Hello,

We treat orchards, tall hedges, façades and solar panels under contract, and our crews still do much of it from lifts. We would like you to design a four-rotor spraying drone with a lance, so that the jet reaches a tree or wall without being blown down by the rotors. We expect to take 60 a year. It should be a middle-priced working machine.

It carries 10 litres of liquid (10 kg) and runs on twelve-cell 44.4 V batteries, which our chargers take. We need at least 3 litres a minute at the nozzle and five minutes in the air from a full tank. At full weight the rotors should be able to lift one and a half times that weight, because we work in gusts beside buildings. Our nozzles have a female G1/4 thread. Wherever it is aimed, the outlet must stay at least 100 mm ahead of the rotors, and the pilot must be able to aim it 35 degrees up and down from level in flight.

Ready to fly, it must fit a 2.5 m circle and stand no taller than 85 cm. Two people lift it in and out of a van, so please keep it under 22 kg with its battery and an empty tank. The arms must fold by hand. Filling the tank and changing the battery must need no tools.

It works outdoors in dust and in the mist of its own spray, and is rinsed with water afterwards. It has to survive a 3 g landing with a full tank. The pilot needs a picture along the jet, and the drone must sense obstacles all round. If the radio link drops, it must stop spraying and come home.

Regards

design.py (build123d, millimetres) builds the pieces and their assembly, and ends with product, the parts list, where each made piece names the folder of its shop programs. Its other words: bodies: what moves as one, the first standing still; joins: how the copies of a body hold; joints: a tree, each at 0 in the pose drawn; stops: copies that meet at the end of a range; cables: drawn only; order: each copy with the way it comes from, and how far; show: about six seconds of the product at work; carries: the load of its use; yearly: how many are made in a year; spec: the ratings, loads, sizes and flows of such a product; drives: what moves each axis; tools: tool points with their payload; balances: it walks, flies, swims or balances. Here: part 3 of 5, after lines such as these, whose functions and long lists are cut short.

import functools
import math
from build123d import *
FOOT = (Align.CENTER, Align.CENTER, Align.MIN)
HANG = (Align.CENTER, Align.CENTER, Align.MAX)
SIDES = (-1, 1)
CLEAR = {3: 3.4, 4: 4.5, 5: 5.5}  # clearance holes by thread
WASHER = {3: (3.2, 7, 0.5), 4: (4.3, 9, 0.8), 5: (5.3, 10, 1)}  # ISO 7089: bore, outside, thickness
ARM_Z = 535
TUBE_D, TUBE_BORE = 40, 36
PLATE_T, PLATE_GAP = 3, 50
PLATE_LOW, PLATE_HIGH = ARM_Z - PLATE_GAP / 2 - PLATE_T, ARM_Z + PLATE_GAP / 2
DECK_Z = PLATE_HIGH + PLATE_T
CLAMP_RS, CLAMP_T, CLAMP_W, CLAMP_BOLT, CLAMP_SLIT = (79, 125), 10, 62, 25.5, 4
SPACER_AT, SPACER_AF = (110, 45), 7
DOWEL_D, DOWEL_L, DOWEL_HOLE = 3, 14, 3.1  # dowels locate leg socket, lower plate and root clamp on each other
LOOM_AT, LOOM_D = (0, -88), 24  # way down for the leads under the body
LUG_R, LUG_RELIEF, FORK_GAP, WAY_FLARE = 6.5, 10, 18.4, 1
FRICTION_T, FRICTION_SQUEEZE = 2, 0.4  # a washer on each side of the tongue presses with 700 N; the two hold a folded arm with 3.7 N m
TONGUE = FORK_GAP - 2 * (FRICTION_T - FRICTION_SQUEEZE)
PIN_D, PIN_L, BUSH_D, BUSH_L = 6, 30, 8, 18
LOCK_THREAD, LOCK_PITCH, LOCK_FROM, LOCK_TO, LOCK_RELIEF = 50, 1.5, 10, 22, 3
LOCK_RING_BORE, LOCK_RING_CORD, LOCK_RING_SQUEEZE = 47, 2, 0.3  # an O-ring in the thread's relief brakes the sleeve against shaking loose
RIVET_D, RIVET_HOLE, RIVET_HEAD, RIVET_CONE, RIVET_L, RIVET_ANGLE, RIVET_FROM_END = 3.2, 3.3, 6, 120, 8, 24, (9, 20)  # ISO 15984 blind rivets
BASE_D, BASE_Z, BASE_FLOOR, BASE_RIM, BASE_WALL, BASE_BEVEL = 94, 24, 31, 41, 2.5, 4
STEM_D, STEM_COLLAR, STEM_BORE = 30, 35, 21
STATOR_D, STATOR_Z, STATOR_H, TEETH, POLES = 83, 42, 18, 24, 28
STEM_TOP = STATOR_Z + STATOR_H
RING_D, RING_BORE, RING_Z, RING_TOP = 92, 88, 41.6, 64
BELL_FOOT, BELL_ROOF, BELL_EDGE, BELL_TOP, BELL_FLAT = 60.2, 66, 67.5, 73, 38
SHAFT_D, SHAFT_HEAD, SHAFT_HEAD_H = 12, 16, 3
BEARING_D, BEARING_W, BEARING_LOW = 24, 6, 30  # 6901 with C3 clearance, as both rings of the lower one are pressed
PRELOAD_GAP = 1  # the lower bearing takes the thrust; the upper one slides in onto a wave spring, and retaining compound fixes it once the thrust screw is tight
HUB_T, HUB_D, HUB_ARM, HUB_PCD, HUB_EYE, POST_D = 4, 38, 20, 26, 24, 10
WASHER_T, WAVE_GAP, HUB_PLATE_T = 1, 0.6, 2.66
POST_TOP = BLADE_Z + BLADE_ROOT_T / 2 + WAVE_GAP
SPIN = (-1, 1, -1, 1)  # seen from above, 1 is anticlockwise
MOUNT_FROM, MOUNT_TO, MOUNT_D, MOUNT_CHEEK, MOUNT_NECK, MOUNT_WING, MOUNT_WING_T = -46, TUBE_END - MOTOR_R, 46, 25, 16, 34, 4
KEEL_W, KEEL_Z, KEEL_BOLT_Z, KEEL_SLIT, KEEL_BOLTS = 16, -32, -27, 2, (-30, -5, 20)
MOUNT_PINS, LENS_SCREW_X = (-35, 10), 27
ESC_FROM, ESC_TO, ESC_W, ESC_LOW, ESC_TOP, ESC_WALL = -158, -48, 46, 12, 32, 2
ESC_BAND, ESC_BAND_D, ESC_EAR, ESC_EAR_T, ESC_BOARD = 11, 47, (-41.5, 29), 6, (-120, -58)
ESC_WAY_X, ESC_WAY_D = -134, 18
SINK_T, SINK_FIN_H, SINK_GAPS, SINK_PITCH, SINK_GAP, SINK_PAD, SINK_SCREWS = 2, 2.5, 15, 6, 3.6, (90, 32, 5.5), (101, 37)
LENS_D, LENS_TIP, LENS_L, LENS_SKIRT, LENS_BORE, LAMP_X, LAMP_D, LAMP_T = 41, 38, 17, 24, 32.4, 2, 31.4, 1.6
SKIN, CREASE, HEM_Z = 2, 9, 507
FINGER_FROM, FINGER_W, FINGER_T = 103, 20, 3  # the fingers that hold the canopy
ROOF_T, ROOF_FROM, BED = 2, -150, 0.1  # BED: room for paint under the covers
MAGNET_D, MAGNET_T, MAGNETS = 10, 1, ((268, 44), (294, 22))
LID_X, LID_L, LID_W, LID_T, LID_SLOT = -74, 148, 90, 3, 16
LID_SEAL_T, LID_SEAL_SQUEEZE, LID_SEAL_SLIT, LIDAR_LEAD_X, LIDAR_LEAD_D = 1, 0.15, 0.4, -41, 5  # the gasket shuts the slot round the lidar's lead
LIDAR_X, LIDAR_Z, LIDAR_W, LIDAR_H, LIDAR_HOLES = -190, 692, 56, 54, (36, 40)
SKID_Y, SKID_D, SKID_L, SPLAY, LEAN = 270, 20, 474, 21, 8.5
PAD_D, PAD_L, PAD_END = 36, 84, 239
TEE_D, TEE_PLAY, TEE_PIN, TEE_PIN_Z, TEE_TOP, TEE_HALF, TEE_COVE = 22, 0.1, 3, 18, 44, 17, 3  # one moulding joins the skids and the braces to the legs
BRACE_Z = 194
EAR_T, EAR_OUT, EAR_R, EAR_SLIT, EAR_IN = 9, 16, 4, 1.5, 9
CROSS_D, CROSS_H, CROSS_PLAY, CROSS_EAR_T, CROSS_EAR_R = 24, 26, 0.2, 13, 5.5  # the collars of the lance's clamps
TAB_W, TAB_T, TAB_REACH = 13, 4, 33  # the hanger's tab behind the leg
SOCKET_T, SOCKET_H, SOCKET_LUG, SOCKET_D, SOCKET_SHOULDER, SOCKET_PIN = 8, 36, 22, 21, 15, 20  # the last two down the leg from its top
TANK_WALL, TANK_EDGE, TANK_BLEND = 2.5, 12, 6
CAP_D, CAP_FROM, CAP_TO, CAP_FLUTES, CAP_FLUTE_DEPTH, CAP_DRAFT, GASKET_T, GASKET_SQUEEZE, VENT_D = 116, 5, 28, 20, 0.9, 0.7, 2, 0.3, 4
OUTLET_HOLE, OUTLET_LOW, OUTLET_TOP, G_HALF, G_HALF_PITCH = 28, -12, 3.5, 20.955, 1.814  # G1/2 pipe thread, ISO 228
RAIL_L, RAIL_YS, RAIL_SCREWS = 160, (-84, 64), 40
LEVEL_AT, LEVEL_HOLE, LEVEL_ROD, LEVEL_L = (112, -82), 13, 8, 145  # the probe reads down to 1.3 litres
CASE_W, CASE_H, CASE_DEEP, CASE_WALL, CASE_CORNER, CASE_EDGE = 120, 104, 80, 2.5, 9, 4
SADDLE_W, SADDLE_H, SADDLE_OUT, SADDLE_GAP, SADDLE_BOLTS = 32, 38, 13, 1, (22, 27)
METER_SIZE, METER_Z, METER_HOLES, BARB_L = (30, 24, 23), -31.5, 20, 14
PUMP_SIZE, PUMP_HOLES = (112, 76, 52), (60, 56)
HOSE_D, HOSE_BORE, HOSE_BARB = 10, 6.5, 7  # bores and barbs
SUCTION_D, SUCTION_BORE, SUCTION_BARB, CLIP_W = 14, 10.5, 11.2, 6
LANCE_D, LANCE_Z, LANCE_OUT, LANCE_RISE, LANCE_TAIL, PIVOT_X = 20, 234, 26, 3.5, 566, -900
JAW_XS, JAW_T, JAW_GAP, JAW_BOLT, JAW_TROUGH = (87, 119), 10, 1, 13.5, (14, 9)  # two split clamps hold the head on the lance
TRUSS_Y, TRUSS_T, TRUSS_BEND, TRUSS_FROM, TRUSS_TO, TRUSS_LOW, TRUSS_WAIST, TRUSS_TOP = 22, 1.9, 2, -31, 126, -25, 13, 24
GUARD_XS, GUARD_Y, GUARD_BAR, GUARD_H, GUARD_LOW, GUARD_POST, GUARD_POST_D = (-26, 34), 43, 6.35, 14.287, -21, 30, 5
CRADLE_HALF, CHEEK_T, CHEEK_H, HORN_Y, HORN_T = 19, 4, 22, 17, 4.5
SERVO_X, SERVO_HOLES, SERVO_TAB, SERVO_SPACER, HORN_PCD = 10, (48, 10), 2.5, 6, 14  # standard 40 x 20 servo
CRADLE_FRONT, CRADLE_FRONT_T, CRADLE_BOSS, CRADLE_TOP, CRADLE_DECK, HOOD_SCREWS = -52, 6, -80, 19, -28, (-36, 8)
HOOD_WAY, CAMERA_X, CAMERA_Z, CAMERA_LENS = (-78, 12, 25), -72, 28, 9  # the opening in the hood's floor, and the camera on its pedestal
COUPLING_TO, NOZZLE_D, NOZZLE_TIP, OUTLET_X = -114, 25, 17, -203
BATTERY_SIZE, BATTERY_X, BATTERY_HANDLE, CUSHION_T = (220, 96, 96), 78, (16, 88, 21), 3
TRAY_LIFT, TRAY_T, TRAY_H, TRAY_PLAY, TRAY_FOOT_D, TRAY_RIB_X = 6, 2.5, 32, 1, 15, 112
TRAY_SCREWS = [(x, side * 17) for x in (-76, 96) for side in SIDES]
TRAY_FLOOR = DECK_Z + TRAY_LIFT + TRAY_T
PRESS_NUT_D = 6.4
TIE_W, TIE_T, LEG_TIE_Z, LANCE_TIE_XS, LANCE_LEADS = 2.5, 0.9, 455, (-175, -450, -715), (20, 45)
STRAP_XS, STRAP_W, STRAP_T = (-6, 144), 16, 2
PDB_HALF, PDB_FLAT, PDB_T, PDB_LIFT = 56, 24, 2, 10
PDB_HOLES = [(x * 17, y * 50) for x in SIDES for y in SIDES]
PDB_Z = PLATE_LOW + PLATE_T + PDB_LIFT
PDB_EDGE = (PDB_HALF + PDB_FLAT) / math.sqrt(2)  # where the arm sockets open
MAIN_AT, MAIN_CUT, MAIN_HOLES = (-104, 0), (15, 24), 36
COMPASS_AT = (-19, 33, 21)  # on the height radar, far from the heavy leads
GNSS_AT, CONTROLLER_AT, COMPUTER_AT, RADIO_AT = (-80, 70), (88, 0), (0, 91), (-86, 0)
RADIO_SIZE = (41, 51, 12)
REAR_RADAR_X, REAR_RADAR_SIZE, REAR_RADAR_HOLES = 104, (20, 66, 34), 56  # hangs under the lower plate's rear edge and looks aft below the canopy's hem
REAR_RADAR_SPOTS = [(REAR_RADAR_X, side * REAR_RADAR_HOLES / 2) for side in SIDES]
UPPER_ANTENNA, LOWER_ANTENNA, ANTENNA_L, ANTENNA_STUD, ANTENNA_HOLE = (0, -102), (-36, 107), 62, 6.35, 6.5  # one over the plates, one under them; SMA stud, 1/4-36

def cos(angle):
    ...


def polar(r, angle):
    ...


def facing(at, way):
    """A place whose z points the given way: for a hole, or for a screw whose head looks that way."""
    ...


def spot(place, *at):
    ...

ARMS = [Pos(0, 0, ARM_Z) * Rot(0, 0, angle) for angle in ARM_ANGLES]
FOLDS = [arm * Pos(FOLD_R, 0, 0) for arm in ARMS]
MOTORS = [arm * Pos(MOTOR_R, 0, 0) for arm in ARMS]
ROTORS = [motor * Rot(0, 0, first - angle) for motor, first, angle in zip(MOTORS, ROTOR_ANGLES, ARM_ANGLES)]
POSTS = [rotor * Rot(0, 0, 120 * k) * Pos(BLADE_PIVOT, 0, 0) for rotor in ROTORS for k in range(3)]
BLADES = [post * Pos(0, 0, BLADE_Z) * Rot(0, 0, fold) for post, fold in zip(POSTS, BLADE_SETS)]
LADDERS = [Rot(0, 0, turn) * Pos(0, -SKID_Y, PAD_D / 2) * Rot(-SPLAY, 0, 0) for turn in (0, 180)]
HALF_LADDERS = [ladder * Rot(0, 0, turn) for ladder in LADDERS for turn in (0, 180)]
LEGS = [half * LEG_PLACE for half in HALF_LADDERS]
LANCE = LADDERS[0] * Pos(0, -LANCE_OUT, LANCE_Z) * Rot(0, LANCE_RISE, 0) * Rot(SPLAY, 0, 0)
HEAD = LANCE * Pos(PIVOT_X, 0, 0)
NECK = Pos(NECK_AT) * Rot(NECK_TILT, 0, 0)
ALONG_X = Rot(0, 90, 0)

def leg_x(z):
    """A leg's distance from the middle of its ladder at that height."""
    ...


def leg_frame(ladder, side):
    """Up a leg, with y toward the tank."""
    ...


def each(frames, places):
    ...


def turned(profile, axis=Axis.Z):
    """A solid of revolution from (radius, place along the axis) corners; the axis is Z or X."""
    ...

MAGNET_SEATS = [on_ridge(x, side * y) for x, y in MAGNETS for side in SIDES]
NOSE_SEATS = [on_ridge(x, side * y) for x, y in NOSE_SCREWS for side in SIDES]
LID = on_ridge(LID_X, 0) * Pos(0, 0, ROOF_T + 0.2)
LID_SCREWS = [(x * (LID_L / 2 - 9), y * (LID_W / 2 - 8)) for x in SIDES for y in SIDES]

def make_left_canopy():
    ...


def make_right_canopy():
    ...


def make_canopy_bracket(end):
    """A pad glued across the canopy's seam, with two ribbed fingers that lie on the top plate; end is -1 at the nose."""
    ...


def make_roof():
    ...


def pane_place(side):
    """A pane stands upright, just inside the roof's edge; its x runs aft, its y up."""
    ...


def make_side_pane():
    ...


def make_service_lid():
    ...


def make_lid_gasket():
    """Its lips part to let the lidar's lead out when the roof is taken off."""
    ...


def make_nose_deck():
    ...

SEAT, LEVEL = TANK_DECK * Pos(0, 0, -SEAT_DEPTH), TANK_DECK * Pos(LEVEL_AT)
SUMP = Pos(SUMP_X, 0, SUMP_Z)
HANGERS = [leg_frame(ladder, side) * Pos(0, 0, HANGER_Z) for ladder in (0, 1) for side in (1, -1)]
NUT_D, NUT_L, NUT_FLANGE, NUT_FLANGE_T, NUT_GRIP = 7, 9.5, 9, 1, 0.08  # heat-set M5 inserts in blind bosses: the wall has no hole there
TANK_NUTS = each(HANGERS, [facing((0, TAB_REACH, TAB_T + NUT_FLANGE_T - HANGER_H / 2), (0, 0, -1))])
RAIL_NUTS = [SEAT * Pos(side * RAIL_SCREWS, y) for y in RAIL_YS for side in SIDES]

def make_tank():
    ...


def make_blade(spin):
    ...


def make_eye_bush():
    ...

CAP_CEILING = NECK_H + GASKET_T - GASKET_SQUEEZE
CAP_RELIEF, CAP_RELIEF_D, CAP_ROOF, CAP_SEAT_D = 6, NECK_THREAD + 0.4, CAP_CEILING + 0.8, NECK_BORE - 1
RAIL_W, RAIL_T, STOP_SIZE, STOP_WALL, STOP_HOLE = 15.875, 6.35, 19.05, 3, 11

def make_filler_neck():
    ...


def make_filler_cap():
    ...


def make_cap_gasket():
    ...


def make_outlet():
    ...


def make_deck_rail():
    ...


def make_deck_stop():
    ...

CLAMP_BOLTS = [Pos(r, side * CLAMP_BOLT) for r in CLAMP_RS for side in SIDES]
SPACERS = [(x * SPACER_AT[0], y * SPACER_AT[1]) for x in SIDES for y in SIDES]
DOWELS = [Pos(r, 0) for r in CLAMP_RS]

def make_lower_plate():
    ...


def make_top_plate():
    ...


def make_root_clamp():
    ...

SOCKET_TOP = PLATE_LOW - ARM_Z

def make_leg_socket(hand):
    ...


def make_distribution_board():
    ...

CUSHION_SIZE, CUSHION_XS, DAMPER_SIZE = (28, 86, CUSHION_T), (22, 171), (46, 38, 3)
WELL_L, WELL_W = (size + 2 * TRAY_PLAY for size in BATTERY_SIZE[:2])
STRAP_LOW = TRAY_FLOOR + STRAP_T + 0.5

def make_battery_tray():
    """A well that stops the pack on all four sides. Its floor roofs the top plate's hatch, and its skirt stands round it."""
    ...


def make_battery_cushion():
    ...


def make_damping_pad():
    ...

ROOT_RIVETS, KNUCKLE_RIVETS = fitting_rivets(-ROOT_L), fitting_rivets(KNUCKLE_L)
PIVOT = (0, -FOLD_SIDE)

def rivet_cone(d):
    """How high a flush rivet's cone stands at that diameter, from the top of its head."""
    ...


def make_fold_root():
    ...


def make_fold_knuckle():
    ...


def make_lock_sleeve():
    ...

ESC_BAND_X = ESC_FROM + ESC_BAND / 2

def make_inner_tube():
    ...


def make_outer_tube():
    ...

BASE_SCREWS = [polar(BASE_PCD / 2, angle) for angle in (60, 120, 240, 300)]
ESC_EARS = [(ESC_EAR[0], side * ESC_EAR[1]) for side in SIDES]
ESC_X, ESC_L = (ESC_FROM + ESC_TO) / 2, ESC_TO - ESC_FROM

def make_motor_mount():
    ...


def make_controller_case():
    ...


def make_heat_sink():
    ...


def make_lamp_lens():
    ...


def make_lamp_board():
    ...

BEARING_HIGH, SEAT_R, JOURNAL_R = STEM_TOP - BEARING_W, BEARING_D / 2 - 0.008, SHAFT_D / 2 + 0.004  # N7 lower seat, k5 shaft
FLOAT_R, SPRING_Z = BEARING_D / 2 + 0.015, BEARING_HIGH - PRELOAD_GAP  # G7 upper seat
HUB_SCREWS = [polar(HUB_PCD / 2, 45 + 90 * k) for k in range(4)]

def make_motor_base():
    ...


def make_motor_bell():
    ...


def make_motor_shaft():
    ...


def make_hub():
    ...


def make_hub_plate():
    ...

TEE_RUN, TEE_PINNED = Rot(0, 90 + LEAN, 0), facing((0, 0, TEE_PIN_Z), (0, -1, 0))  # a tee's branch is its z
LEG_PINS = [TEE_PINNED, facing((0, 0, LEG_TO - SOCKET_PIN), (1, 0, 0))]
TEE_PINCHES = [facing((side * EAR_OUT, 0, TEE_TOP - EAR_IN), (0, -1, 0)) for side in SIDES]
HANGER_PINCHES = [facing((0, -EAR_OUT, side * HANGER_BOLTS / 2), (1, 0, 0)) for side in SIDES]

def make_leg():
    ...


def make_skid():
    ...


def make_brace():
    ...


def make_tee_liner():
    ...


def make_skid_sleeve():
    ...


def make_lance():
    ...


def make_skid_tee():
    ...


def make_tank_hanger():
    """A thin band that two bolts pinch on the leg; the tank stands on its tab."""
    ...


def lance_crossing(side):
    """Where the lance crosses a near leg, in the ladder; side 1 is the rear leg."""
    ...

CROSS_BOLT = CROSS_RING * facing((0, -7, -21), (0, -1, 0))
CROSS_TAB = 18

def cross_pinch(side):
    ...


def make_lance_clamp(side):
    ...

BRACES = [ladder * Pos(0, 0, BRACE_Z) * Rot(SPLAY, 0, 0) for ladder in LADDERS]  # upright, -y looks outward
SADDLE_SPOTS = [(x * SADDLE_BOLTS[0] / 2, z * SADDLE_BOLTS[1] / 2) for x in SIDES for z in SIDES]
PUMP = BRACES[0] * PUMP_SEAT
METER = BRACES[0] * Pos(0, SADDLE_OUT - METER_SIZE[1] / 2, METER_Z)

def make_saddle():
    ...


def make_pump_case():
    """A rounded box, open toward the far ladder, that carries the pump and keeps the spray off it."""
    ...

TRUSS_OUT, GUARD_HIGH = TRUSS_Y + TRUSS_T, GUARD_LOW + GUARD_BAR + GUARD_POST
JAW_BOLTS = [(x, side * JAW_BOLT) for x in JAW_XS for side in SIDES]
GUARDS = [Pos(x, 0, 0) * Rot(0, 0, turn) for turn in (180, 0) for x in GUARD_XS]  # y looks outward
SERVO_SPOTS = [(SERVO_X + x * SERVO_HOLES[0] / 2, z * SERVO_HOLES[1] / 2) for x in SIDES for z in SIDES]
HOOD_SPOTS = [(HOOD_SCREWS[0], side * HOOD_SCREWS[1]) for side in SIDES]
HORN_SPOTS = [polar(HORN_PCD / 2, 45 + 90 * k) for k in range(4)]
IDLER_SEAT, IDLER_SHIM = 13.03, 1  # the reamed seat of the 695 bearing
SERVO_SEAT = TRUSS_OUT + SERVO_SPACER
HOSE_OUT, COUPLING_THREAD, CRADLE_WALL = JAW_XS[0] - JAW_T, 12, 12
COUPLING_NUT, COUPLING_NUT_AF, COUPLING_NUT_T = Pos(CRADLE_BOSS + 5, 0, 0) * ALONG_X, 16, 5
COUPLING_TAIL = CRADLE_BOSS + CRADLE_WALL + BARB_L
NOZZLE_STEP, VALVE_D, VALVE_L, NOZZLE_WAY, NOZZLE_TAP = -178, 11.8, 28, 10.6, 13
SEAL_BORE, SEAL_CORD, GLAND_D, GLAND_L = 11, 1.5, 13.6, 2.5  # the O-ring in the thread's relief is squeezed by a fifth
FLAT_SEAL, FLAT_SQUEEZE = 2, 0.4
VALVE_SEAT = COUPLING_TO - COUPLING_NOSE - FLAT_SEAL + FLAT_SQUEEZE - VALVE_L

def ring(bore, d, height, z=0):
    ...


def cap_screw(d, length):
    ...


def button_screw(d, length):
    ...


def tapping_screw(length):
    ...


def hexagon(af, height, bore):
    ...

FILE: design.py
def lock_nut(d):
    af = {3: 5.5, 4: 7, 5: 8}[d]
    with BuildPart() as piece:
        add(hexagon(af, 0.8 * d, d))
        add(ring(d, 0.92 * af, 0.2 * d + 1, 0.8 * d))
    return piece.part


def dowel(d, length, edge=0.3):
    return turned([(0, 0), (d / 2 - edge, 0), (d / 2, edge), (d / 2, length - edge), (d / 2 - edge, length), (0, length)])


def make_rivet():
    return turned([(0.8, 0), (0.8, -1), (0, -1), (0, -RIVET_L), (RIVET_D / 2, -RIVET_L), (RIVET_D / 2, rivet_cone(RIVET_D)), (RIVET_HEAD / 2, 0)])


def make_band_rivet():
    return turned([(0.8, 1), (0.8, -1), (0, -1), (0, -9.5), (RIVET_D / 2, -9.5), (RIVET_D / 2, 0), (3.2, 0), (3.2, 0.3), (1.8, 1)])


def make_tank_nut():
    return turned([(2.5, -NUT_L), (NUT_D / 2 - 0.3, -NUT_L), (NUT_D / 2, 1 - NUT_L), (NUT_D / 2, 0), (NUT_FLANGE / 2, 0), (NUT_FLANGE / 2, NUT_FLANGE_T), (2.5, NUT_FLANGE_T)])


def make_stator():
    """Spider, laminations and the coil on each tooth."""
    with BuildPart() as piece:
        add(turned([(STEM_D / 2, 0), (18, 0), (18, 7), (24, 7), (24, 0), (27.5, 0), (27.5, STATOR_H), (24, STATOR_H), (24, 11), (18, 11), (18, STATOR_H), (STEM_D / 2, STATOR_H)]))
        with BuildSketch():
            Circle(STATOR_D / 2)
            Circle(39, mode=Mode.SUBTRACT)
            with PolarLocations(STATOR_D / 2, TEETH, 180 / TEETH):
                Rectangle(8, 2.2, mode=Mode.SUBTRACT)
        extrude(amount=STATOR_H)
        with Locations((0, 0, STATOR_H / 2)), PolarLocations(33.2, TEETH):
            Box(12.4, 6.6, STATOR_H + 7)
    return piece.part


def make_magnet_ring():
    with BuildPart() as piece:
        add(ring(RING_BORE, RING_D, RING_TOP - RING_Z, RING_Z))
        with Locations((0, 0, STATOR_Z)), PolarLocations(STATOR_D / 2 + 1.9, POLES):
            Box(2.8, 7.6, STATOR_H, align=FOOT)
    return piece.part


def make_speed_controller():
    """Potted power board under the heat sink: transistors on top, and capacitors below in the troughs beside the tube."""
    length = ESC_BOARD[1] - ESC_BOARD[0]
    with BuildPart() as piece:
        with Locations((sum(ESC_BOARD) / 2, 0, ESC_TOP)):
            with GridLocations(15, 16, 3, 2):
                Box(12, 13, 2, align=HANG)
            with Locations((0, 0, -2)):
                Box(length, 38, 4, align=HANG)
            with Locations((0, 0, -9.5)), GridLocations(26, 31.4, 2, 2):
                Cylinder(5, 22, rotation=(0, 90, 0))
    return piece.part


def make_pump():
    length, width, height = PUMP_SIZE
    with BuildPart() as piece:
        with BuildSketch():
            RectangleRounded(PUMP_HOLES[0] + 14, width - 6, 5)
        extrude(amount=8)
        with Locations((-length / 2 + 21, 0, height)):
            Box(42, 2 * PUMP_INLET[1], height - 3, align=HANG)
        with Locations(facing((length / 2, 0, height - 24), (-1, 0, 0))):
            Cylinder(23.5, length - 30, align=FOOT)
        for port, heading, d in ((PUMP_INLET, (0, 1, 0), SUCTION_BARB), (PUMP_OUTLET, (0, 0, 1), HOSE_BARB)):
            with Locations(facing(port, heading)):
                Cylinder(d / 2, BARB_L, align=FOOT)
                Cylinder(d / 2 - 1, 64, mode=Mode.SUBTRACT)
        with GridLocations(*PUMP_HOLES, 2, 2):
            Cylinder(2, 8, align=FOOT, mode=Mode.SUBTRACT)
    return piece.part


PUMP_INLET, PUMP_OUTLET = (-40, 30, 26), (-40, 0, PUMP_SIZE[2])
METER_INLET, METER_OUTLET = (-METER_SIZE[0] / 2, -3, 0), (-3, -3, -METER_SIZE[2] / 2)


def make_flow_meter():
    with BuildPart() as piece:
        Box(*METER_SIZE)
        fillet(piece.edges().filter_by(Axis.Y), 3)
        for port, heading in ((METER_INLET, (-1, 0, 0)), (METER_OUTLET, (0, 0, -1))):
            with Locations(facing(port, heading)):
                Cylinder(HOSE_BARB / 2, BARB_L, align=FOOT)
                Cylinder(HOSE_BARB / 2 - 1, 2 * BARB_L + 2, mode=Mode.SUBTRACT)
        with Locations(*[facing((side * METER_HOLES / 2, METER_SIZE[1] / 2, 0), (0, 1, 0)) for side in SIDES]):
            Cylinder(1.5, 8, align=HANG, mode=Mode.SUBTRACT)
    return piece.part


STRAINER_NECK, STRAINER_HEX = OUTLET_LOW - FLAT_SEAL + FLAT_SQUEEZE, 6
STRAINER_BARB = STRAINER_NECK - STRAINER_HEX


def make_strainer():
    tip, barb = STRAINER_BARB - BARB_L, SUCTION_BARB / 2
    with BuildPart() as piece:
        add(turned([(barb - 1, tip), (barb, tip), (barb, STRAINER_NECK), (G_HALF / 2, STRAINER_NECK), (G_HALF / 2, 0), (8, 0), (8, 24), (0, 24), (0, 23), (7, 23), (7, OUTLET_LOW), (barb - 1, OUTLET_LOW)]))
        with Locations((0, 0, STRAINER_BARB)):
            add(hexagon(30, STRAINER_HEX, SUCTION_BARB - 1))
        with Locations((0, 0, 12)), PolarLocations(8, 6):
            Box(4, 4.5, 20, mode=Mode.SUBTRACT)
    return piece.part


def make_vent_valve():
    """Its bill hangs under the cap's ceiling: air comes in, and liquid stays in."""
    waist, wall = VENT_D / 2 + 0.2, CAP_TO - CAP_ROOF
    return turned([(1, 0.8), (waist + 1.5, 0.8), (waist + 1.5, 0), (waist, 0), (waist, -wall), (waist + 0.4, -wall), (waist - 0.2, -wall - 2), (0.8, -wall - 7), (0.3, -wall - 7), (1, -wall - 2)])


def make_level_probe():
    with BuildPart() as piece:
        add(turned([(0, -LEVEL_L), (LEVEL_ROD / 2 - 1, -LEVEL_L), (LEVEL_ROD / 2, 3 - LEVEL_L), (LEVEL_ROD / 2, 9), (0, 9)]))
        with BuildSketch(Plane.XY.offset(1.5)):
            RectangleRounded(22, 17, 3)
        extrude(amount=5)
    return piece.part


def make_grommet():
    bore, waist, lip = LEVEL_ROD / 2 - 0.2, LEVEL_HOLE / 2 + 0.2, LEVEL_HOLE / 2 + 1.5
    return turned([(bore, 1.5), (lip, 1.5), (lip, 0), (waist, 0), (waist, -TANK_WALL), (lip - 0.6, -TANK_WALL), (waist - 0.6, -TANK_WALL - 3), (bore, -TANK_WALL - 3)])


def edge_grommet(hole, bore, wall):
    waist, lip = hole / 2 + 0.1, hole / 2 + 2
    return turned([(bore / 2, 1), (lip, 1), (lip, 0), (waist, 0), (waist, -wall), (waist + 0.6, -wall), (waist - 0.4, -wall - 1.5), (bore / 2, -wall - 1.5)])


def cable_tie(d):
    """Drawn tight round a tube of that diameter and the leads that lie on its +y side."""
    reach, bundle = 8, 6
    angle = math.degrees(math.asin((d / 2 - bundle) / reach))
    with BuildPart() as piece:
        with BuildSketch():
            for grow, mode in ((TIE_T, Mode.ADD), (0, Mode.SUBTRACT)):
                (x0, y0), (x1, y1) = polar(d / 2 + grow, angle), polar(bundle + grow, angle)
                Circle(d / 2 + grow, mode=mode)
                Polygon((-x0, y0), (x0, y0), (x1, y1 + reach), (-x1, y1 + reach), align=None, mode=mode)
                with Locations((0, reach)):
                    Circle(bundle + grow, mode=mode)
            with Locations((0, reach + bundle + TIE_T / 2)):
                Rectangle(4.5, 3, align=(Align.CENTER, Align.MIN))
        extrude(amount=TIE_W / 2, both=True)
    return piece.part


def hose_clip(d):
    """A one-ear clamp as crimped on a hose of that diameter."""
    with BuildPart() as piece:
        add(ring(d - 0.2, d + 1, CLIP_W))
        with Locations((d / 2 + 0.2, 0, 0)):
            Box(2, 4, CLIP_W, align=(Align.MIN, Align.CENTER, Align.MIN))
    return piece.part


def spring_clip(d):
    """A spring band clamp on a hose of that diameter; squeezing its two tabs opens it."""
    with BuildPart() as piece:
        add(ring(d - 0.2, d + 1.2, CLIP_W))
        with PolarLocations(d / 2 + 0.2, 2, -30, 120):
            Box(5, 0.8, CLIP_W, align=(Align.MIN, Align.CENTER, Align.MIN))
    return piece.part


def hose(d, bore, start, end, between):
    """A hose between two (point, point) straights, which lie on barbs or inside the lance."""
    with BuildPart() as piece:
        with BuildLine() as path:
            first, last = Line(*start), Line(*end)
            Spline(first @ 1, *between, last @ 0, tangents=(first % 1, last % 0), tangent_scalars=(1, 1))
        with BuildSketch(Plane(first @ 0, z_dir=first % 0)):
            Circle(d / 2)
            Circle(bore / 2, mode=Mode.SUBTRACT)
        sweep(path=Wire(path.edges()))
    return piece.part


def on_barb(place, port, heading):
    """From a barb's root to just past its tip."""
    return [spot(place, *(Vector(port) + Vector(heading) * s)) for s in (0.5, BARB_L + 3)]


def make_suction_tube():
    return hose(SUCTION_D, SUCTION_BORE, on_barb(SUMP, (0, 0, STRAINER_BARB), (0, 0, -1)), on_barb(PUMP, PUMP_INLET, (0, 1, 0))[::-1], [(-100, -5, 148), (-77, -22, 129), (-46, -61, 136)])


def make_link_tube():
    loop = [(-56, -145, 212), (-77, -146, 222), (-119, -150, 215), (-145, -164, 193), (-140, -179, 162), (-109, -189, 148), (-64, -197, 159)]
    return hose(HOSE_D, HOSE_BORE, on_barb(PUMP, PUMP_OUTLET, (0, 0, 1)), on_barb(METER, METER_INLET, (-1, 0, 0))[::-1], loop)


def make_pressure_hose():
    loop = [(18, -210, 104), (68, -224, 72), (148, -236, 45), (260, -243, 25), (362, -250, 21), (455, -250, 35), (538, -246, 66), (584, -238, 114), (603, -229, 170)]
    return hose(HOSE_D, HOSE_BORE, on_barb(METER, METER_OUTLET, (0, 0, -1)), [spot(LANCE, LANCE_TAIL, 0, 0), spot(HEAD, HOSE_OUT, 0, 0)], loop)


SERVO_TOP = SERVO_SEAT - 7.5


def make_servo():
    with BuildPart() as piece:
        with BuildSketch(Plane.XZ.offset(-SERVO_TOP)), Locations((SERVO_X, 0)):
            RectangleRounded(40, 20, 1.5)
        extrude(amount=-37)
        with BuildSketch(Plane.XZ.offset(-SERVO_SEAT)):
            with Locations((SERVO_X, 0)):
                RectangleRounded(55, 19, 2)
            with Locations(*SERVO_SPOTS):
                Circle(2.1, mode=Mode.SUBTRACT)
        extrude(amount=-SERVO_TAB)
        with BuildSketch(Plane.XZ.offset(-SERVO_TOP)):
            Circle(3.03)
        extrude(amount=-8, mode=Mode.SUBTRACT)
    return piece.part


def make_nut_plate():
    with BuildPart() as piece:
        with BuildSketch():
            SlotCenterToCenter(SERVO_HOLES[1], 7, rotation=90)
            with GridLocations(0, SERVO_HOLES[1], 1, 2):
                Circle(1.5, mode=Mode.SUBTRACT)
        extrude(amount=4)
    return piece.part

def make_servo_horn():
    with BuildPart() as piece:
        with BuildSketch(Plane.XZ.offset(-HORN_Y)):
            Circle(10)
            with Locations(*HORN_SPOTS):
                Circle(1.5, mode=Mode.SUBTRACT)
        extrude(amount=-HORN_T)
        with BuildSketch(Plane.XZ.offset(-HORN_Y)):
            Circle(3)
        extrude(amount=HORN_Y - SERVO_TOP - 7.9)
    return piece.part


def box_unit(length, width, height, radius=3):
    with BuildPart() as piece:
        Box(length, width, height, align=FOOT)
        fillet(piece.edges().filter_by(Axis.Z), radius)
        chamfer(piece.edges().group_by(Axis.Z)[-1], 1)
    return piece.part


def make_camera():
    with BuildPart() as piece:
        add(box_unit(22, 22, 19, 2))
        with Locations(facing((-11, 0, CAMERA_LENS), (-1, 0, 0))):
            Cylinder(5.5, 5, align=FOOT)
    return piece.part


def make_radar():
    with BuildPart() as piece:
        with BuildSketch(Plane.XZ.offset(-SADDLE_OUT)), Locations((0, -8)):
            RectangleRounded(76, 58, 8)
        extrude(amount=-40)
        with BuildSketch(Plane.XZ.offset(-SADDLE_OUT)), Locations(*SADDLE_SPOTS):
            Circle(1.5)
        extrude(amount=-11, mode=Mode.SUBTRACT)
    return piece.part


def make_rear_radar():
    """It hangs by two screws in its top."""
    with BuildPart() as piece:
        Box(*REAR_RADAR_SIZE, align=HANG)
        fillet(piece.edges().filter_by(Axis.Z), 3)
        with GridLocations(0, REAR_RADAR_HOLES, 1, 2):
            Cylinder(1.5, 6, align=HANG, mode=Mode.SUBTRACT)
    return piece.part


LIDAR_BODY, LIDAR_PLUG = 29, (58, 0, 14)


def make_lidar():
    with BuildPart() as piece:
        add(box_unit(LIDAR_W, LIDAR_W, LIDAR_BODY, 4))
        with Locations((0, 0, 6)), PolarLocations(LIDAR_W / 2, 3, 90, 270), GridLocations(0, 6.4, 1, 7):
            Box(8, 3.4, LIDAR_BODY, align=FOOT, mode=Mode.SUBTRACT)
        with Locations(facing(LIDAR_PLUG, (-1, 0, 0))):
            add(turned([(0, 0), (4, 0), (6, 9), (6, 20), (5, 20), (5, 32), (0, 32)]))
        with GridLocations(*LIDAR_HOLES, 2, 2):
            Cylinder(1.5, 6, align=FOOT, mode=Mode.SUBTRACT)
    return piece.part


def make_lidar_dome():
    with BuildPart() as piece:
        with Locations((0, 0, LIDAR_H - 22)):
            Sphere(22)
        split(bisect_by=Plane.XY.offset(LIDAR_BODY))
    return piece.part


def make_battery():
    with BuildPart() as piece:
        Box(*BATTERY_SIZE, align=FOOT)
        fillet(piece.edges().filter_by(Axis.X), 4)
        thick, width, height = BATTERY_HANDLE
        with BuildSketch(Plane.YZ), Locations((0, BATTERY_SIZE[2])):
            RectangleRounded(width, 2 * height, 10)
            RectangleRounded(width - 10, 2 * height - 10, 5, mode=Mode.SUBTRACT)
        extrude(amount=thick / 2, both=True)
    return piece.part


BATTERY_Z = TRAY_FLOOR + CUSHION_T
BATTERY_TOP = BATTERY_Z + BATTERY_SIZE[2]


def make_strap():
    """Through the tray's slots, up outside its walls and over the pack."""
    wall, pack = WELL_W / 2 + TRAY_T, BATTERY_SIZE[1] / 2
    inside = [(wall, STRAP_LOW), (wall, TRAY_FLOOR + TRAY_H), (pack, BATTERY_TOP - 2), (pack - 2, BATTERY_TOP)]
    with BuildPart() as piece:
        with BuildSketch(Plane.YZ):
            Polygon(*inside, *[(-y, z) for y, z in reversed(inside)], align=None)
            offset(amount=STRAP_T)
            Polygon(*inside, *[(-y, z) for y, z in reversed(inside)], align=None, mode=Mode.SUBTRACT)
        extrude(amount=STRAP_W / 2, both=True)
    return piece.part


def make_press_nut():
    return turned([(2, -1.5), (PRESS_NUT_D / 2 + 0.03, -1.5), (PRESS_NUT_D / 2 + 0.03, 0), (4.35, 0), (4.35, 2), (2, 2)])


def make_antenna():
    """A stub dipole on its panel socket, whose stud points to -z."""
    return turned([(0, -PLATE_T - 5), (ANTENNA_STUD / 2, -PLATE_T - 5), (ANTENNA_STUD / 2, 0), (5, 0), (5, 14), (4, 18), (3.5, ANTENNA_L - 2), (2, ANTENNA_L), (0, ANTENNA_L)])


def keyed(width, height):
    """The outline of a keyed power plug."""
    with BuildSketch() as outline:
        Rectangle(width, height)
        chamfer(outline.vertices().group_by(Axis.X)[-1], height / 4)
    return outline.sketch


def power_socket(width, height, length):
    """Its mouth lies on z = 0 and looks up."""
    with BuildPart() as piece:
        Box(width, height, length, align=HANG)
        extrude(keyed(width - 2, height - 2), amount=-8, mode=Mode.SUBTRACT)
    return piece.part


def power_plug(width, height, length):
    with BuildPart() as piece:
        Box(width, height, length, align=FOOT)
        extrude(keyed(width - 1.96, height - 1.96), amount=-7.5)
    return piece.part


XT60, AS150, MAIN_RISE, MAIN_FLANGE = (16, 8.4), (23, 11), 14, 5


def make_main_socket():
    with BuildPart() as piece:
        with BuildSketch(Plane.XY.offset(-MAIN_RISE)):
            RectangleRounded(MAIN_HOLES + 9, 15, 3)
            with GridLocations(MAIN_HOLES, 0, 2, 1):
                Circle(CLEAR[3] / 2, mode=Mode.SUBTRACT)
        extrude(amount=MAIN_FLANGE)
        add(power_socket(*AS150, 2 * MAIN_RISE))
    return piece.part


def make_gnss():
    return turned([(0, 0), (12, 0), (12, 3), (4, 8), (4, 92), (20, 94), (22, 100), (17, 107), (0, 108)])


# ---------------------------------------------------------------- where the copies stand
HERE = [Location()]
DOWN = Rot(180, 0, 0)
FRONT, BACK = (0, -1, 0), (0, 1, 0)
PLATE_TOP = PLATE_LOW + PLATE_T
PDB_TOP = PDB_Z + PDB_T
CLOCKWISE = [k for k in range(12) if SPIN[k // 3] < 0]
ANTICLOCKWISE = [k for k in range(12) if SPIN[k // 3] > 0]
BRACE_ENDS = each(HALF_LADDERS, [Pos(leg_x(BRACE_Z), 0, BRACE_Z) * Rot(0, -90, 0)])
CROSSINGS = [LADDERS[0] * lance_crossing(side) for side in SIDES]
TEE_EARS = [ear for pair in zip(LEGS, BRACE_ENDS) for ear in each(pair, TEE_PINCHES)]
CROSS_EARS = [crossing * cross_pinch(side) for crossing, side in zip(CROSSINGS, SIDES)]
HANGER_EARS = each(HANGERS, HANGER_PINCHES)
EAR_FACES, CROSS_FACES = ([Pos(0, 0, t / 2), DOWN * Pos(0, 0, t / 2)] for t in (EAR_T, CROSS_EAR_T))
EAR_HEAD, EAR_NUT, CROSS_HEAD, CROSS_NUT = ([face * Pos(0, 0, WASHER[3][2])] for face in EAR_FACES + CROSS_FACES)
CLAMP_SEATS = each(each(ARMS, [Pos(0, 0, DECK_Z - ARM_Z)]), CLAMP_BOLTS)
ARM_SOCKETS = each(ARMS, [Pos(PDB_EDGE, 0, PDB_TOP + XT60[1] / 2 - ARM_Z) * Rot(0, 90, 90)])
MAIN = Pos(*MAIN_AT, DECK_Z + MAIN_RISE) * Rot(0, 0, 90)
LENSES = each(MOTORS, [Pos(MOUNT_TO, 0, 0) * ALONG_X])
IDLER = HEAD * facing((0, -CRADLE_HALF, 0), BACK)
HEAD_GUARDS = each([HEAD], GUARDS)
COUPLING_BARB = HEAD * Pos(COUPLING_TAIL - BARB_L, 0, 0) * ALONG_X
CAMERA = HEAD * Pos(CAMERA_X, 0, CAMERA_Z)
ANTENNAS = [Pos(*UPPER_ANTENNA, DECK_Z), Pos(*LOWER_ANTENNA, PLATE_LOW) * DOWN]
MAIN_SEATS = [MAIN * Pos(side * MAIN_HOLES / 2, 0, -MAIN_RISE) for side in SIDES]
LID_SEAT = LID * Pos(0, 0, LID_SEAL_T - LID_SEAL_SQUEEZE)


def flanks(xs, y):
    """Places for screws on both sides of an arm."""
    return [facing((x, side * y, 0), (0, side, 0)) for side in SIDES for x in xs]


PLACES = {
    # landing gear
    "Skid": LADDERS, "Skid sleeve": each(HALF_LADDERS, [Pos(PAD_END - PAD_L, 0, 0)]), "Leg": LEGS, "Brace": BRACES,
    "Skid tee": LEGS + each(BRACE_ENDS, [Rot(0, 0, 180)]), "Tee liner": each(LEGS, [Pos(0, 0, BRACE_Z / cos(LEAN))]),
    "Tee washer": each(TEE_EARS, EAR_FACES), "Tee bolt": each(TEE_EARS, EAR_HEAD), "Tee nut": each(TEE_EARS, EAR_NUT),
    "Leg pin": each([pin for leg, end in zip(LEGS, BRACE_ENDS) for pin in (*each([leg], LEG_PINS), end * TEE_PINNED)], [Pos(0, 0, -TEE_D / 2)]),
    "Tank hanger": HANGERS, "Hanger bolt": each(HANGER_EARS, EAR_FACES[:1]), "Hanger nut": each(HANGER_EARS, EAR_FACES[1:]),
    "Front lance clamp": CROSSINGS[:1], "Rear lance clamp": CROSSINGS[1:],
    "Collar washer": each(CROSS_EARS, CROSS_FACES), "Collar bolt": each(CROSS_EARS, CROSS_HEAD), "Collar nut": each(CROSS_EARS, CROSS_NUT),
    "Lance insert": each(CROSSINGS, [CROSS_BOLT * Pos(0, 0, -CROSS_TAB) * DOWN]), "Lance washer": each(CROSSINGS, [CROSS_BOLT]), "Lance screw": each(CROSSINGS, [CROSS_BOLT * Pos(0, 0, WASHER[5][2])]),
    "Leg socket A": [ARMS[1], ARMS[3]], "Leg socket B": [ARMS[0], ARMS[2]], "Socket dowel": each(each(ARMS, DOWELS), [Pos(0, 0, SOCKET_TOP - SOCKET_T)]),
    # tank and pump
    "Tank": HERE, "Filler neck": [NECK], "Filler cap": [NECK], "Cap gasket": [NECK * Pos(0, 0, CAP_CEILING - GASKET_T)], "Outlet": [SUMP], "Strainer": [SUMP],
    "Strainer seal": [SUMP * Pos(0, 0, STRAINER_NECK)], "Vent valve": [NECK * Pos(0, 0, CAP_TO)],
    "Tank nut": TANK_NUTS + RAIL_NUTS, "Tank washer": each(TANK_NUTS, [Pos(0, 0, NUT_FLANGE_T + TAB_T)]), "Tank screw": each(TANK_NUTS, [Pos(0, 0, NUT_FLANGE_T + TAB_T + WASHER[5][2])]),
    "Level probe": [LEVEL], "Probe grommet": [LEVEL],
    "Deck rail": [SEAT * Pos(0, RAIL_YS[0], NUT_FLANGE_T)], "Deck stop": [SEAT * Pos(0, RAIL_YS[1] - STOP_HOLE, NUT_FLANGE_T)],
    "Rail screw": [nut * Pos(0, 0, NUT_FLANGE_T + t) for nut, t in zip(RAIL_NUTS, (RAIL_T, RAIL_T, STOP_WALL, STOP_WALL))],
    "Saddle": each(BRACES, [Location(), Rot(0, 0, 180)]), "Saddle bolt": each(BRACES, [facing((x, -SADDLE_OUT, z), FRONT) for x, z in SADDLE_SPOTS]),
    "Saddle nut": each(BRACES[:1], [facing((x, SADDLE_OUT + CASE_WALL, z), BACK) for x, z in SADDLE_SPOTS]),
    "Pump case": BRACES[:1], "Pump": [PUMP], "Flow meter": [METER], "Height radar": BRACES[1:], "Compass": [BRACES[1] * Pos(COMPASS_AT)],
    "Pump screw": [PUMP * Pos(x * PUMP_HOLES[0] / 2, y * PUMP_HOLES[1] / 2, -CASE_WALL) * DOWN for x in SIDES for y in SIDES],
    "Meter screw": [METER * facing((side * METER_HOLES / 2, METER_SIZE[1] / 2 + CASE_WALL, 0), BACK) for side in SIDES],
    "Suction tube": HERE, "Link tube": HERE, "Pressure hose": HERE, "Suction clip": each([SUMP * Pos(0, 0, STRAINER_BARB) * DOWN, PUMP * facing(PUMP_INLET, BACK)], [Pos(0, 0, 4)]),
    "Hose clip": each([PUMP * Pos(PUMP_OUTLET), METER * facing(METER_INLET, (-1, 0, 0)), METER * Pos(METER_OUTLET) * DOWN, COUPLING_BARB], [Pos(0, 0, 4)]),
    # centre frame and electrics
    "Lower plate": [Pos(0, 0, PLATE_LOW)], "Top plate": [Pos(0, 0, PLATE_HIGH)], "Root clamp": each(ARMS, [Pos(r, 0, 0) for r in CLAMP_RS]),
    "Clamp washer": CLAMP_SEATS, "Clamp bolt": each(CLAMP_SEATS, [Pos(0, 0, WASHER[4][2])]), "Clocking screw": each(ARMS, [Pos(CLAMP_RS[1], 0, DECK_Z - ARM_Z)]),
    "Spacer": [Pos(x, y, PLATE_TOP) for x, y in SPACERS], "Spacer screw": [Pos(x, y, PLATE_LOW) * DOWN for x, y in SPACERS], "Canopy screw": [Pos(x, y, DECK_Z + FINGER_T) for x, y in SPACERS],
    "Pillar": [Pos(x, y, PLATE_TOP) for x, y in PDB_HOLES], "Pillar screw": [Pos(x, y, z) * turn for z, turn in ((PLATE_LOW, DOWN), (PDB_TOP, Location())) for x, y in PDB_HOLES],
    "Loom grommet": [Pos(*LOOM_AT, PLATE_TOP)], "Arm grommet": each(MOTORS, [Pos(ESC_WAY_X, 0, TUBE_D / 2 + ESC_WALL)]),
    "Leg tie": [leg_frame(ladder, side) * Pos(0, 0, LEG_TIE_Z) for ladder, side in ((0, 1), (0, -1), (1, 1))],
    "Lance tie": [LANCE * Pos(x, 0, 0) * Rot(sum(LANCE_LEADS) / 2, 0, 0) * ALONG_X for x in LANCE_TIE_XS],
    "Distribution board": [Pos(0, 0, PDB_Z)], "Arm socket": ARM_SOCKETS, "Arm plug": ARM_SOCKETS,
    "Main socket": [MAIN], "Battery plug": [MAIN], "Socket screw": each(MAIN_SEATS, [Pos(0, 0, MAIN_FLANGE)]), "Socket nut": each(MAIN_SEATS, [Pos(0, 0, -PLATE_T) * DOWN]),
    "Damping pad": [Pos(*CONTROLLER_AT, PLATE_TOP)], "Flight controller": [Pos(*CONTROLLER_AT, PLATE_TOP + DAMPER_SIZE[2])], "Computer": [Pos(*COMPUTER_AT, PLATE_TOP)], "Radio": [Pos(*RADIO_AT, PLATE_TOP)],
    "Rear radar": [Pos(REAR_RADAR_X, 0, PLATE_LOW)], "Rear radar screw": [Pos(x, y, PLATE_TOP) for x, y in REAR_RADAR_SPOTS],
    "Antenna": ANTENNAS, "Antenna nut": each(ANTENNAS, [Pos(0, 0, -PLATE_T) * DOWN]), "Satellite receiver": [Pos(*GNSS_AT, DECK_Z)],
    "Battery tray": HERE, "Tray nut": [Pos(x, y, PLATE_HIGH) * DOWN for x, y in TRAY_SCREWS], "Tray screw": [Pos(x, y, DECK_Z + 3) for x, y in TRAY_SCREWS],
    "Battery cushion": [Pos(x, 0, TRAY_FLOOR) for x in CUSHION_XS],
    "Battery": [Pos(BATTERY_X, 0, BATTERY_Z)], "Battery strap": [Pos(x, 0, 0) for x in STRAP_XS],
    # canopy
    "Left canopy": HERE, "Right canopy": HERE, "Front bracket": HERE, "Rear bracket": HERE, "Roof": HERE, "Nose deck": HERE, "Lid gasket": [LID], "Service lid": [LID_SEAT], "Side pane": [pane_place(side) for side in SIDES],
    "Canopy magnet": each(MAGNET_SEATS, [Pos(0, 0, -SKIN)]), "Roof magnet": MAGNET_SEATS,
    "Lid screw": [LID_SEAT * Pos(x, y, LID_T) for x, y in LID_SCREWS], "Deck screw": each(NOSE_SEATS, [Pos(0, 0, ROOF_T)]), "Deck nut": each(NOSE_SEATS, [Pos(0, 0, -SKIN) * DOWN]),
    "Lidar": [Pos(LIDAR_X, 0, LIDAR_Z)], "Lidar dome": [Pos(LIDAR_X, 0, LIDAR_Z)],
    "Lidar screw": [Pos(LIDAR_X + x * LIDAR_HOLES[0] / 2, y * LIDAR_HOLES[1] / 2, LIDAR_Z - 3) * DOWN for x in SIDES for y in SIDES],
    # arms
    "Inner tube": ARMS, "Outer tube": ARMS, "Fold root": FOLDS, "Fold knuckle": FOLDS, "Lock sleeve": FOLDS,
    "Fold pin": each(FOLDS, [Pos(*PIVOT, -PIN_L / 2)]), "Fold bush": each(FOLDS, [Pos(*PIVOT, -BUSH_L / 2)]), "Root rivet": each(FOLDS, ROOT_RIVETS), "Knuckle rivet": each(FOLDS, KNUCKLE_RIVETS),
    "Fold washer": each(FOLDS, [Pos(PIVOT) * turn * Pos(0, 0, (TONGUE - FRICTION_SQUEEZE) / 2) for turn in (Location(), DOWN)]), "Lock ring": each(FOLDS, [Pos(LOCK_TO + LOCK_RELIEF / 2, 0, 0) * ALONG_X]),
    "Motor mount": MOTORS, "Keel bolt": each(MOTORS, [facing((x, -KEEL_W / 2, KEEL_BOLT_Z), FRONT) for x in KEEL_BOLTS]), "Keel nut": each(MOTORS, [facing((x, KEEL_W / 2, KEEL_BOLT_Z), BACK) for x in KEEL_BOLTS]),
    "Mount pin": each(MOTORS, flanks(MOUNT_PINS, MOUNT_CHEEK)), "Lens screw": each(MOTORS, flanks([LENS_SCREW_X], MOUNT_CHEEK)),
    "Lamp lens": LENSES, "Lamp board": each(LENSES, [Pos(0, 0, LAMP_X - LAMP_T)]),
    "Controller case": MOTORS, "Speed controller": MOTORS, "Heat sink": each(MOTORS, [Pos(ESC_X, 0, ESC_TOP)]), "Band rivet": each(MOTORS, flanks([ESC_BAND_X], ESC_BAND_D / 2 + 1)),
    "Sink screw": each(MOTORS, [Pos(ESC_X + x * SINK_SCREWS[0] / 2, y * SINK_SCREWS[1] / 2, ESC_TOP + SINK_T) for x in SIDES for y in SIDES]),
    "Fairing screw": each(MOTORS, [Pos(x, y, BASE_Z + ESC_EAR_T) for x, y in ESC_EARS]),
    # motors and rotors
    "Motor base": MOTORS, "Stator": each(MOTORS, [Pos(0, 0, STATOR_Z)]), "Base screw": each(MOTORS, [Pos(x, y, BASE_Z - MOUNT_WING_T) * DOWN for x, y in BASE_SCREWS]),
    "Bearing outer": each(MOTORS, [Pos(0, 0, z) for z in (BEARING_LOW, BEARING_HIGH)]), "Bearing inner": each(ROTORS, [Pos(0, 0, z) for z in (BEARING_LOW, BEARING_HIGH)]),
    "Bearing spring": each(MOTORS, [Pos(0, 0, SPRING_Z)]), "Eye bush": BLADES,
    "Bearing spacer": each(ROTORS, [Pos(0, 0, BEARING_LOW + BEARING_W)]), "Motor bell": ROTORS, "Magnet ring": ROTORS, "Motor shaft": ROTORS, "Shaft spacer": each(ROTORS, [Pos(0, 0, STEM_TOP)]),
    "Thrust washer": each(ROTORS, [Pos(0, 0, BEARING_LOW) * DOWN]), "Thrust screw": each(ROTORS, [Pos(0, 0, BEARING_LOW - 1.2) * DOWN]),
    "Hub": each(ROTORS, [Pos(0, 0, BELL_TOP)]), "Hub screw": each(ROTORS, [Pos(x, y, BELL_TOP + HUB_T) for x, y in HUB_SCREWS]), "Hub plate": each(ROTORS, [Pos(0, 0, POST_TOP)]),
    "Blade washer": each(POSTS, [Pos(0, 0, BELL_TOP + HUB_T)]), "Wave washer": each(POSTS, [Pos(0, 0, POST_TOP - WAVE_GAP)]), "Blade screw": each(POSTS, [Pos(0, 0, POST_TOP + HUB_PLATE_T)]),
    "Blade CW": [BLADES[k] for k in CLOCKWISE], "Blade CCW": [BLADES[k] for k in ANTICLOCKWISE],
    # lance and head
    "Lance": [LANCE], "Head clamp": [HEAD * Pos(x, 0, 0) * turn for turn in (Location(), DOWN) for x in JAW_XS], "Near truss": [HEAD], "Far truss": [HEAD], "Hose end": [COUPLING_BARB],
    "Head bolt": [HEAD * Pos(x, y, TRUSS_TOP + TRUSS_T) for x, y in JAW_BOLTS], "Head nut": [HEAD * Pos(x, y, -TRUSS_TOP) * DOWN for x, y in JAW_BOLTS],
    "Upper guard arm": HEAD_GUARDS, "Lower guard arm": HEAD_GUARDS, "Guard post": each(HEAD_GUARDS, [Pos(0, GUARD_Y, GUARD_LOW + GUARD_BAR / 2)]),
    "Guard screw": each(HEAD_GUARDS, [facing((0, TRUSS_Y, z), FRONT) for z in (GUARD_LOW, GUARD_HIGH)]),
    "Upper post screw": each(HEAD_GUARDS, [Pos(0, GUARD_Y, GUARD_HIGH - GUARD_BAR / 2 + GUARD_H)]), "Lower post screw": each(HEAD_GUARDS, [Pos(0, GUARD_Y, GUARD_LOW - GUARD_BAR / 2) * DOWN]),
    "Servo": [HEAD], "Servo horn": [HEAD], "Servo screw": [HEAD * facing((x, TRUSS_Y, z), FRONT) for x, z in SERVO_SPOTS], "Servo spacer": [HEAD * facing((x, TRUSS_OUT, z), BACK) for x, z in SERVO_SPOTS],
    "Nut plate": [HEAD * Pos(SERVO_X + side * SERVO_HOLES[0] / 2, SERVO_SEAT + SERVO_TAB, 0) * Rot(-90, 0, 0) for side in SIDES],
    "Cradle": [HEAD], "Horn screw": [HEAD * facing((x, HORN_Y - CHEEK_T, z), FRONT) for x, z in HORN_SPOTS],
    "Idler outer": [IDLER], "Idler inner": [IDLER], "Idler spacer": [HEAD * facing((0, -TRUSS_Y, 0), BACK)], "Idler screw": [HEAD * facing((0, -TRUSS_OUT, 0), FRONT)],
    "Idler shim": [IDLER * Pos(0, 0, CHEEK_T)], "Idler nut": [IDLER * Pos(0, 0, CHEEK_T + IDLER_SHIM)],
    "Camera": [CAMERA], "Camera hood": [HEAD], "Hood screw": [HEAD * Pos(x, y, CRADLE_TOP - 3) * DOWN for x, y in HOOD_SPOTS],
    "Coupling": [HEAD], "Coupling nut": [HEAD * COUPLING_NUT], "Nozzle": [HEAD], "Check valve": [HEAD * Pos(VALVE_SEAT, 0, 0) * ALONG_X],
    "Nozzle seal": [HEAD * Pos(COUPLING_TO - GLAND_L / 2, 0, 0) * ALONG_X], "Valve seal": [HEAD * Pos(VALVE_SEAT + VALVE_L, 0, 0) * ALONG_X],
}


def copies(name, piece):
    return [place * piece for place in PLACES[name]]


if __name__ == "__main__":
    assembly = Compound(children=[
        *copies("Left canopy", make_left_canopy()),  # Left canopy
        *copies("Right canopy", make_right_canopy()),  # Right canopy
        *copies("Front bracket", make_canopy_bracket(-1)),  # Front bracket
        *copies("Rear bracket", make_canopy_bracket(1)),  # Rear bracket
        *copies("Roof", make_roof()),  # Roof
        *copies("Nose deck", make_nose_deck()),  # Nose deck
        *copies("Service lid", make_service_lid()),  # Service lid
        *copies("Lid gasket", make_lid_gasket()),  # Lid gasket
        *copies("Side pane", make_side_pane()),  # Side pane
        *copies("Canopy magnet", dowel(MAGNET_D, SKIN, 0.1)),  # Canopy magnet
        *copies("Roof magnet", dowel(MAGNET_D, MAGNET_T, 0.1)),  # Roof magnet
        *copies("Lid screw", tapping_screw(9.5)),  # Lid screw
        *copies("Deck screw", button_screw(3, 10)),  # Deck screw
        *copies("Deck nut", lock_nut(3)),  # Deck nut
        *copies("Canopy screw", button_screw(4, 12)),  # Canopy screw
        *copies("Lidar", make_lidar()),  # Lidar
        *copies("Lidar dome", make_lidar_dome()),  # Lidar dome
        *copies("Lidar screw", cap_screw(3, 8)),  # Lidar screw
        *copies("Lower plate", make_lower_plate()),  # Lower plate
        *copies("Top plate", make_top_plate()),  # Top plate
        *copies("Root clamp", make_root_clamp()),  # Root clamp
        *copies("Clamp washer", ring(*WASHER[4])),  # Clamp washer
        *copies("Clamp bolt", cap_screw(4, 65)),  # Clamp bolt
        *copies("Clocking screw", cap_screw(4, 10)),  # Clocking screw
        *copies("Spacer", hexagon(SPACER_AF, PLATE_GAP, 4)),  # Spacer
        *copies("Spacer screw", button_screw(4, 10)),  # Spacer screw
        *copies("Loom grommet", edge_grommet(LOOM_D, LOOM_D - 4, PLATE_T)),  # Loom grommet
        *copies("Pillar", hexagon(5.5, PDB_LIFT, 3)),  # Pillar
        *copies("Pillar screw", button_screw(3, 6)),  # Pillar screw
        *copies("Distribution board", make_distribution_board()),  # Distribution board
        *copies("Arm socket", power_socket(*XT60, 18)),  # Arm socket
        *copies("Arm plug", power_plug(*XT60, 12)),  # Arm plug
        *copies("Main socket", make_main_socket()),  # Main socket
        *copies("Battery plug", power_plug(*AS150, 24)),  # Battery plug
        *copies("Socket screw", cap_screw(3, 14)),  # Socket screw
        *copies("Socket nut", lock_nut(3)),  # Socket nut
        *copies("Damping pad", make_damping_pad()),  # Damping pad
        *copies("Flight controller", box_unit(52, 40, 16)),  # Flight controller
        *copies("Computer", box_unit(50, 42, 20)),  # Computer
        *copies("Radio", box_unit(*RADIO_SIZE)),  # Radio
        *copies("Antenna", make_antenna()),  # Antenna
        *copies("Antenna nut", hexagon(8, 2, ANTENNA_STUD)),  # Antenna nut
        *copies("Satellite receiver", make_gnss()),  # Satellite receiver
        *copies("Compass", box_unit(22, 20, 9)),  # Compass
        *copies("Rear radar", make_rear_radar()),  # Rear radar
        *copies("Rear radar screw", button_screw(3, 8)),  # Rear radar screw
        *copies("Battery tray", make_battery_tray()),  # Battery tray
        *copies("Tray nut", make_press_nut()),  # Tray nut
        *copies("Tray screw", button_screw(4, 10)),  # Tray screw
        *copies("Battery cushion", make_battery_cushion()),  # Battery cushion
        *copies("Battery", make_battery()),  # Battery
        *copies("Battery strap", make_strap()),  # Battery strap
        *copies("Inner tube", make_inner_tube()),  # Inner tube
        *copies("Outer tube", make_outer_tube()),  # Outer tube
        *copies("Fold root", make_fold_root()),  # Fold root
        *copies("Fold knuckle", make_fold_knuckle()),  # Fold knuckle
        *copies("Lock sleeve", make_lock_sleeve()),  # Lock sleeve
        *copies("Fold pin", dowel(PIN_D, PIN_L)),  # Fold pin
        *copies("Fold bush", ring(PIN_D + 0.04, BUSH_D, BUSH_L)),  # Fold bush
        *copies("Fold washer", ring(BUSH_D - 0.2, 2 * LUG_R, FRICTION_T)),  # Fold washer
        *copies("Lock ring", Torus((LOCK_RING_BORE + LOCK_RING_CORD) / 2, LOCK_RING_CORD / 2)),  # Lock ring
        *copies("Root rivet", make_rivet()),  # Root rivet
        *copies("Knuckle rivet", make_rivet()),  # Knuckle rivet
        *copies("Motor mount", make_motor_mount()),  # Motor mount
        *copies("Keel bolt", cap_screw(4, 22)),  # Keel bolt
        *copies("Keel nut", lock_nut(4)),  # Keel nut
        *copies("Mount pin", button_screw(4, 8)),  # Mount pin
        *copies("Lens screw", cap_screw(3, 10)),  # Lens screw
        *copies("Lamp lens", make_lamp_lens()),  # Lamp lens
        *copies("Lamp board", make_lamp_board()),  # Lamp board
        *copies("Controller case", make_controller_case()),  # Controller case
        *copies("Speed controller", make_speed_controller()),  # Speed controller
        *copies("Heat sink", make_heat_sink()),  # Heat sink
        *copies("Band rivet", make_band_rivet()),  # Band rivet
        *copies("Arm grommet", edge_grommet(ESC_WAY_D, ESC_WAY_D - 3, 6.5)),  # Arm grommet
        *copies("Sink screw", tapping_screw(9.5)),  # Sink screw
        *copies("Fairing screw", cap_screw(3, 10)),  # Fairing screw
        *copies("Motor base", make_motor_base()),  # Motor base
        *copies("Stator", make_stator()),  # Stator
        *copies("Magnet ring", make_magnet_ring()),  # Magnet ring
        *copies("Base screw", cap_screw(4, 10)),  # Base screw
        *copies("Bearing outer", ring(15.9, BEARING_D, BEARING_W)),  # Bearing outer
        *copies("Bearing inner", ring(SHAFT_D, 15.8, BEARING_W)),  # Bearing inner
        *copies("Bearing spring", ring(20, BEARING_D - 0.3, PRELOAD_GAP)),  # Bearing spring
        *copies("Bearing spacer", ring(SHAFT_D + 0.1, 15, BEARING_HIGH - BEARING_LOW - BEARING_W)),  # Bearing spacer
        *copies("Motor bell", make_motor_bell()),  # Motor bell
        *copies("Motor shaft", make_motor_shaft()),  # Motor shaft

        *copies("Shaft spacer", ring(SHAFT_D + 0.1, 15, BELL_ROOF - STEM_TOP)),  # Shaft spacer
        *copies("Thrust washer", ring(5.3, 15, 1.2)),  # Thrust washer
        *copies("Thrust screw", button_screw(5, 10)),  # Thrust screw
        *copies("Hub", make_hub()),  # Hub
        *copies("Hub screw", cap_screw(4, 10)),  # Hub screw
        *copies("Hub plate", make_hub_plate()),  # Hub plate
        *copies("Blade washer", ring(10.3, 22, WASHER_T)),  # Blade washer
        *copies("Wave washer", ring(10.5, 20, WAVE_GAP)),  # Wave washer
        *copies("Blade screw", cap_screw(5, 12)),  # Blade screw
        *copies("Blade CW", make_blade(-1)),  # Blade CW
        *copies("Blade CCW", make_blade(1)),  # Blade CCW
        *copies("Eye bush", make_eye_bush()),  # Eye bush
        *copies("Leg socket A", make_leg_socket(0)),  # Leg socket A
        *copies("Leg socket B", make_leg_socket(1)),  # Leg socket B
        *copies("Socket dowel", dowel(DOWEL_D, DOWEL_L)),  # Socket dowel
        *copies("Leg", make_leg()),  # Leg
        *copies("Skid", make_skid()),  # Skid
        *copies("Brace", make_brace()),  # Brace
        *copies("Skid sleeve", make_skid_sleeve()),  # Skid sleeve
        *copies("Skid tee", make_skid_tee()),  # Skid tee
        *copies("Tee liner", make_tee_liner()),  # Tee liner
        *copies("Tee washer", ring(*WASHER[3])),  # Tee washer
        *copies("Tee bolt", cap_screw(3, 16)),  # Tee bolt
        *copies("Tee nut", lock_nut(3)),  # Tee nut
        *copies("Leg pin", ring(1.8, TEE_PIN + 0.04, TEE_D)),  # Leg pin
        *copies("Tank hanger", make_tank_hanger()),  # Tank hanger
        *copies("Hanger bolt", cap_screw(3, 14)),  # Hanger bolt
        *copies("Hanger nut", lock_nut(3)),  # Hanger nut
        *copies("Front lance clamp", make_lance_clamp(-1)),  # Front lance clamp
        *copies("Rear lance clamp", make_lance_clamp(1)),  # Rear lance clamp
        *copies("Collar washer", ring(*WASHER[3])),  # Collar washer
        *copies("Collar bolt", cap_screw(3, 20)),  # Collar bolt
        *copies("Collar nut", lock_nut(3)),  # Collar nut
        *copies("Lance insert", ring(5, 6, 7, -7)),  # Lance insert
        *copies("Lance washer", ring(*WASHER[5])),  # Lance washer
        *copies("Lance screw", cap_screw(5, 20)),  # Lance screw
        *copies("Tank", make_tank()),  # Tank
        *copies("Filler neck", make_filler_neck()),  # Filler neck
        *copies("Filler cap", make_filler_cap()),  # Filler cap
        *copies("Cap gasket", make_cap_gasket()),  # Cap gasket
        *copies("Outlet", make_outlet()),  # Outlet
        *copies("Strainer", make_strainer()),  # Strainer
        *copies("Strainer seal", ring(G_HALF + 0.2, 29, FLAT_SEAL)),  # Strainer seal
        *copies("Vent valve", make_vent_valve()),  # Vent valve
        *copies("Tank nut", make_tank_nut()),  # Tank nut
        *copies("Tank washer", ring(*WASHER[5])),  # Tank washer
        *copies("Tank screw", cap_screw(5, 12)),  # Tank screw
        *copies("Level probe", make_level_probe()),  # Level probe
        *copies("Probe grommet", make_grommet()),  # Probe grommet
        *copies("Deck rail", make_deck_rail()),  # Deck rail
        *copies("Deck stop", make_deck_stop()),  # Deck stop
        *copies("Rail screw", button_screw(5, 12)),  # Rail screw
        *copies("Saddle", make_saddle()),  # Saddle
        *copies("Saddle bolt", cap_screw(3, 35)),  # Saddle bolt
        *copies("Saddle nut", lock_nut(3)),  # Saddle nut
        *copies("Pump case", make_pump_case()),  # Pump case
        *copies("Pump", make_pump()),  # Pump
        *copies("Pump screw", button_screw(4, 8)),  # Pump screw
        *copies("Flow meter", make_flow_meter()),  # Flow meter
        *copies("Meter screw", button_screw(3, 8)),  # Meter screw
        *copies("Height radar", make_radar()),  # Height radar
        *copies("Suction tube", make_suction_tube()),  # Suction tube
        *copies("Link tube", make_link_tube()),  # Link tube
        *copies("Pressure hose", make_pressure_hose()),  # Pressure hose
        *copies("Hose end", ring(HOSE_BORE, HOSE_D, BARB_L + 2.5, 0.5)),  # Hose end
        *copies("Suction clip", spring_clip(SUCTION_D)),  # Suction clip
        *copies("Hose clip", hose_clip(HOSE_D)),  # Hose clip
        *copies("Lance", make_lance()),  # Lance
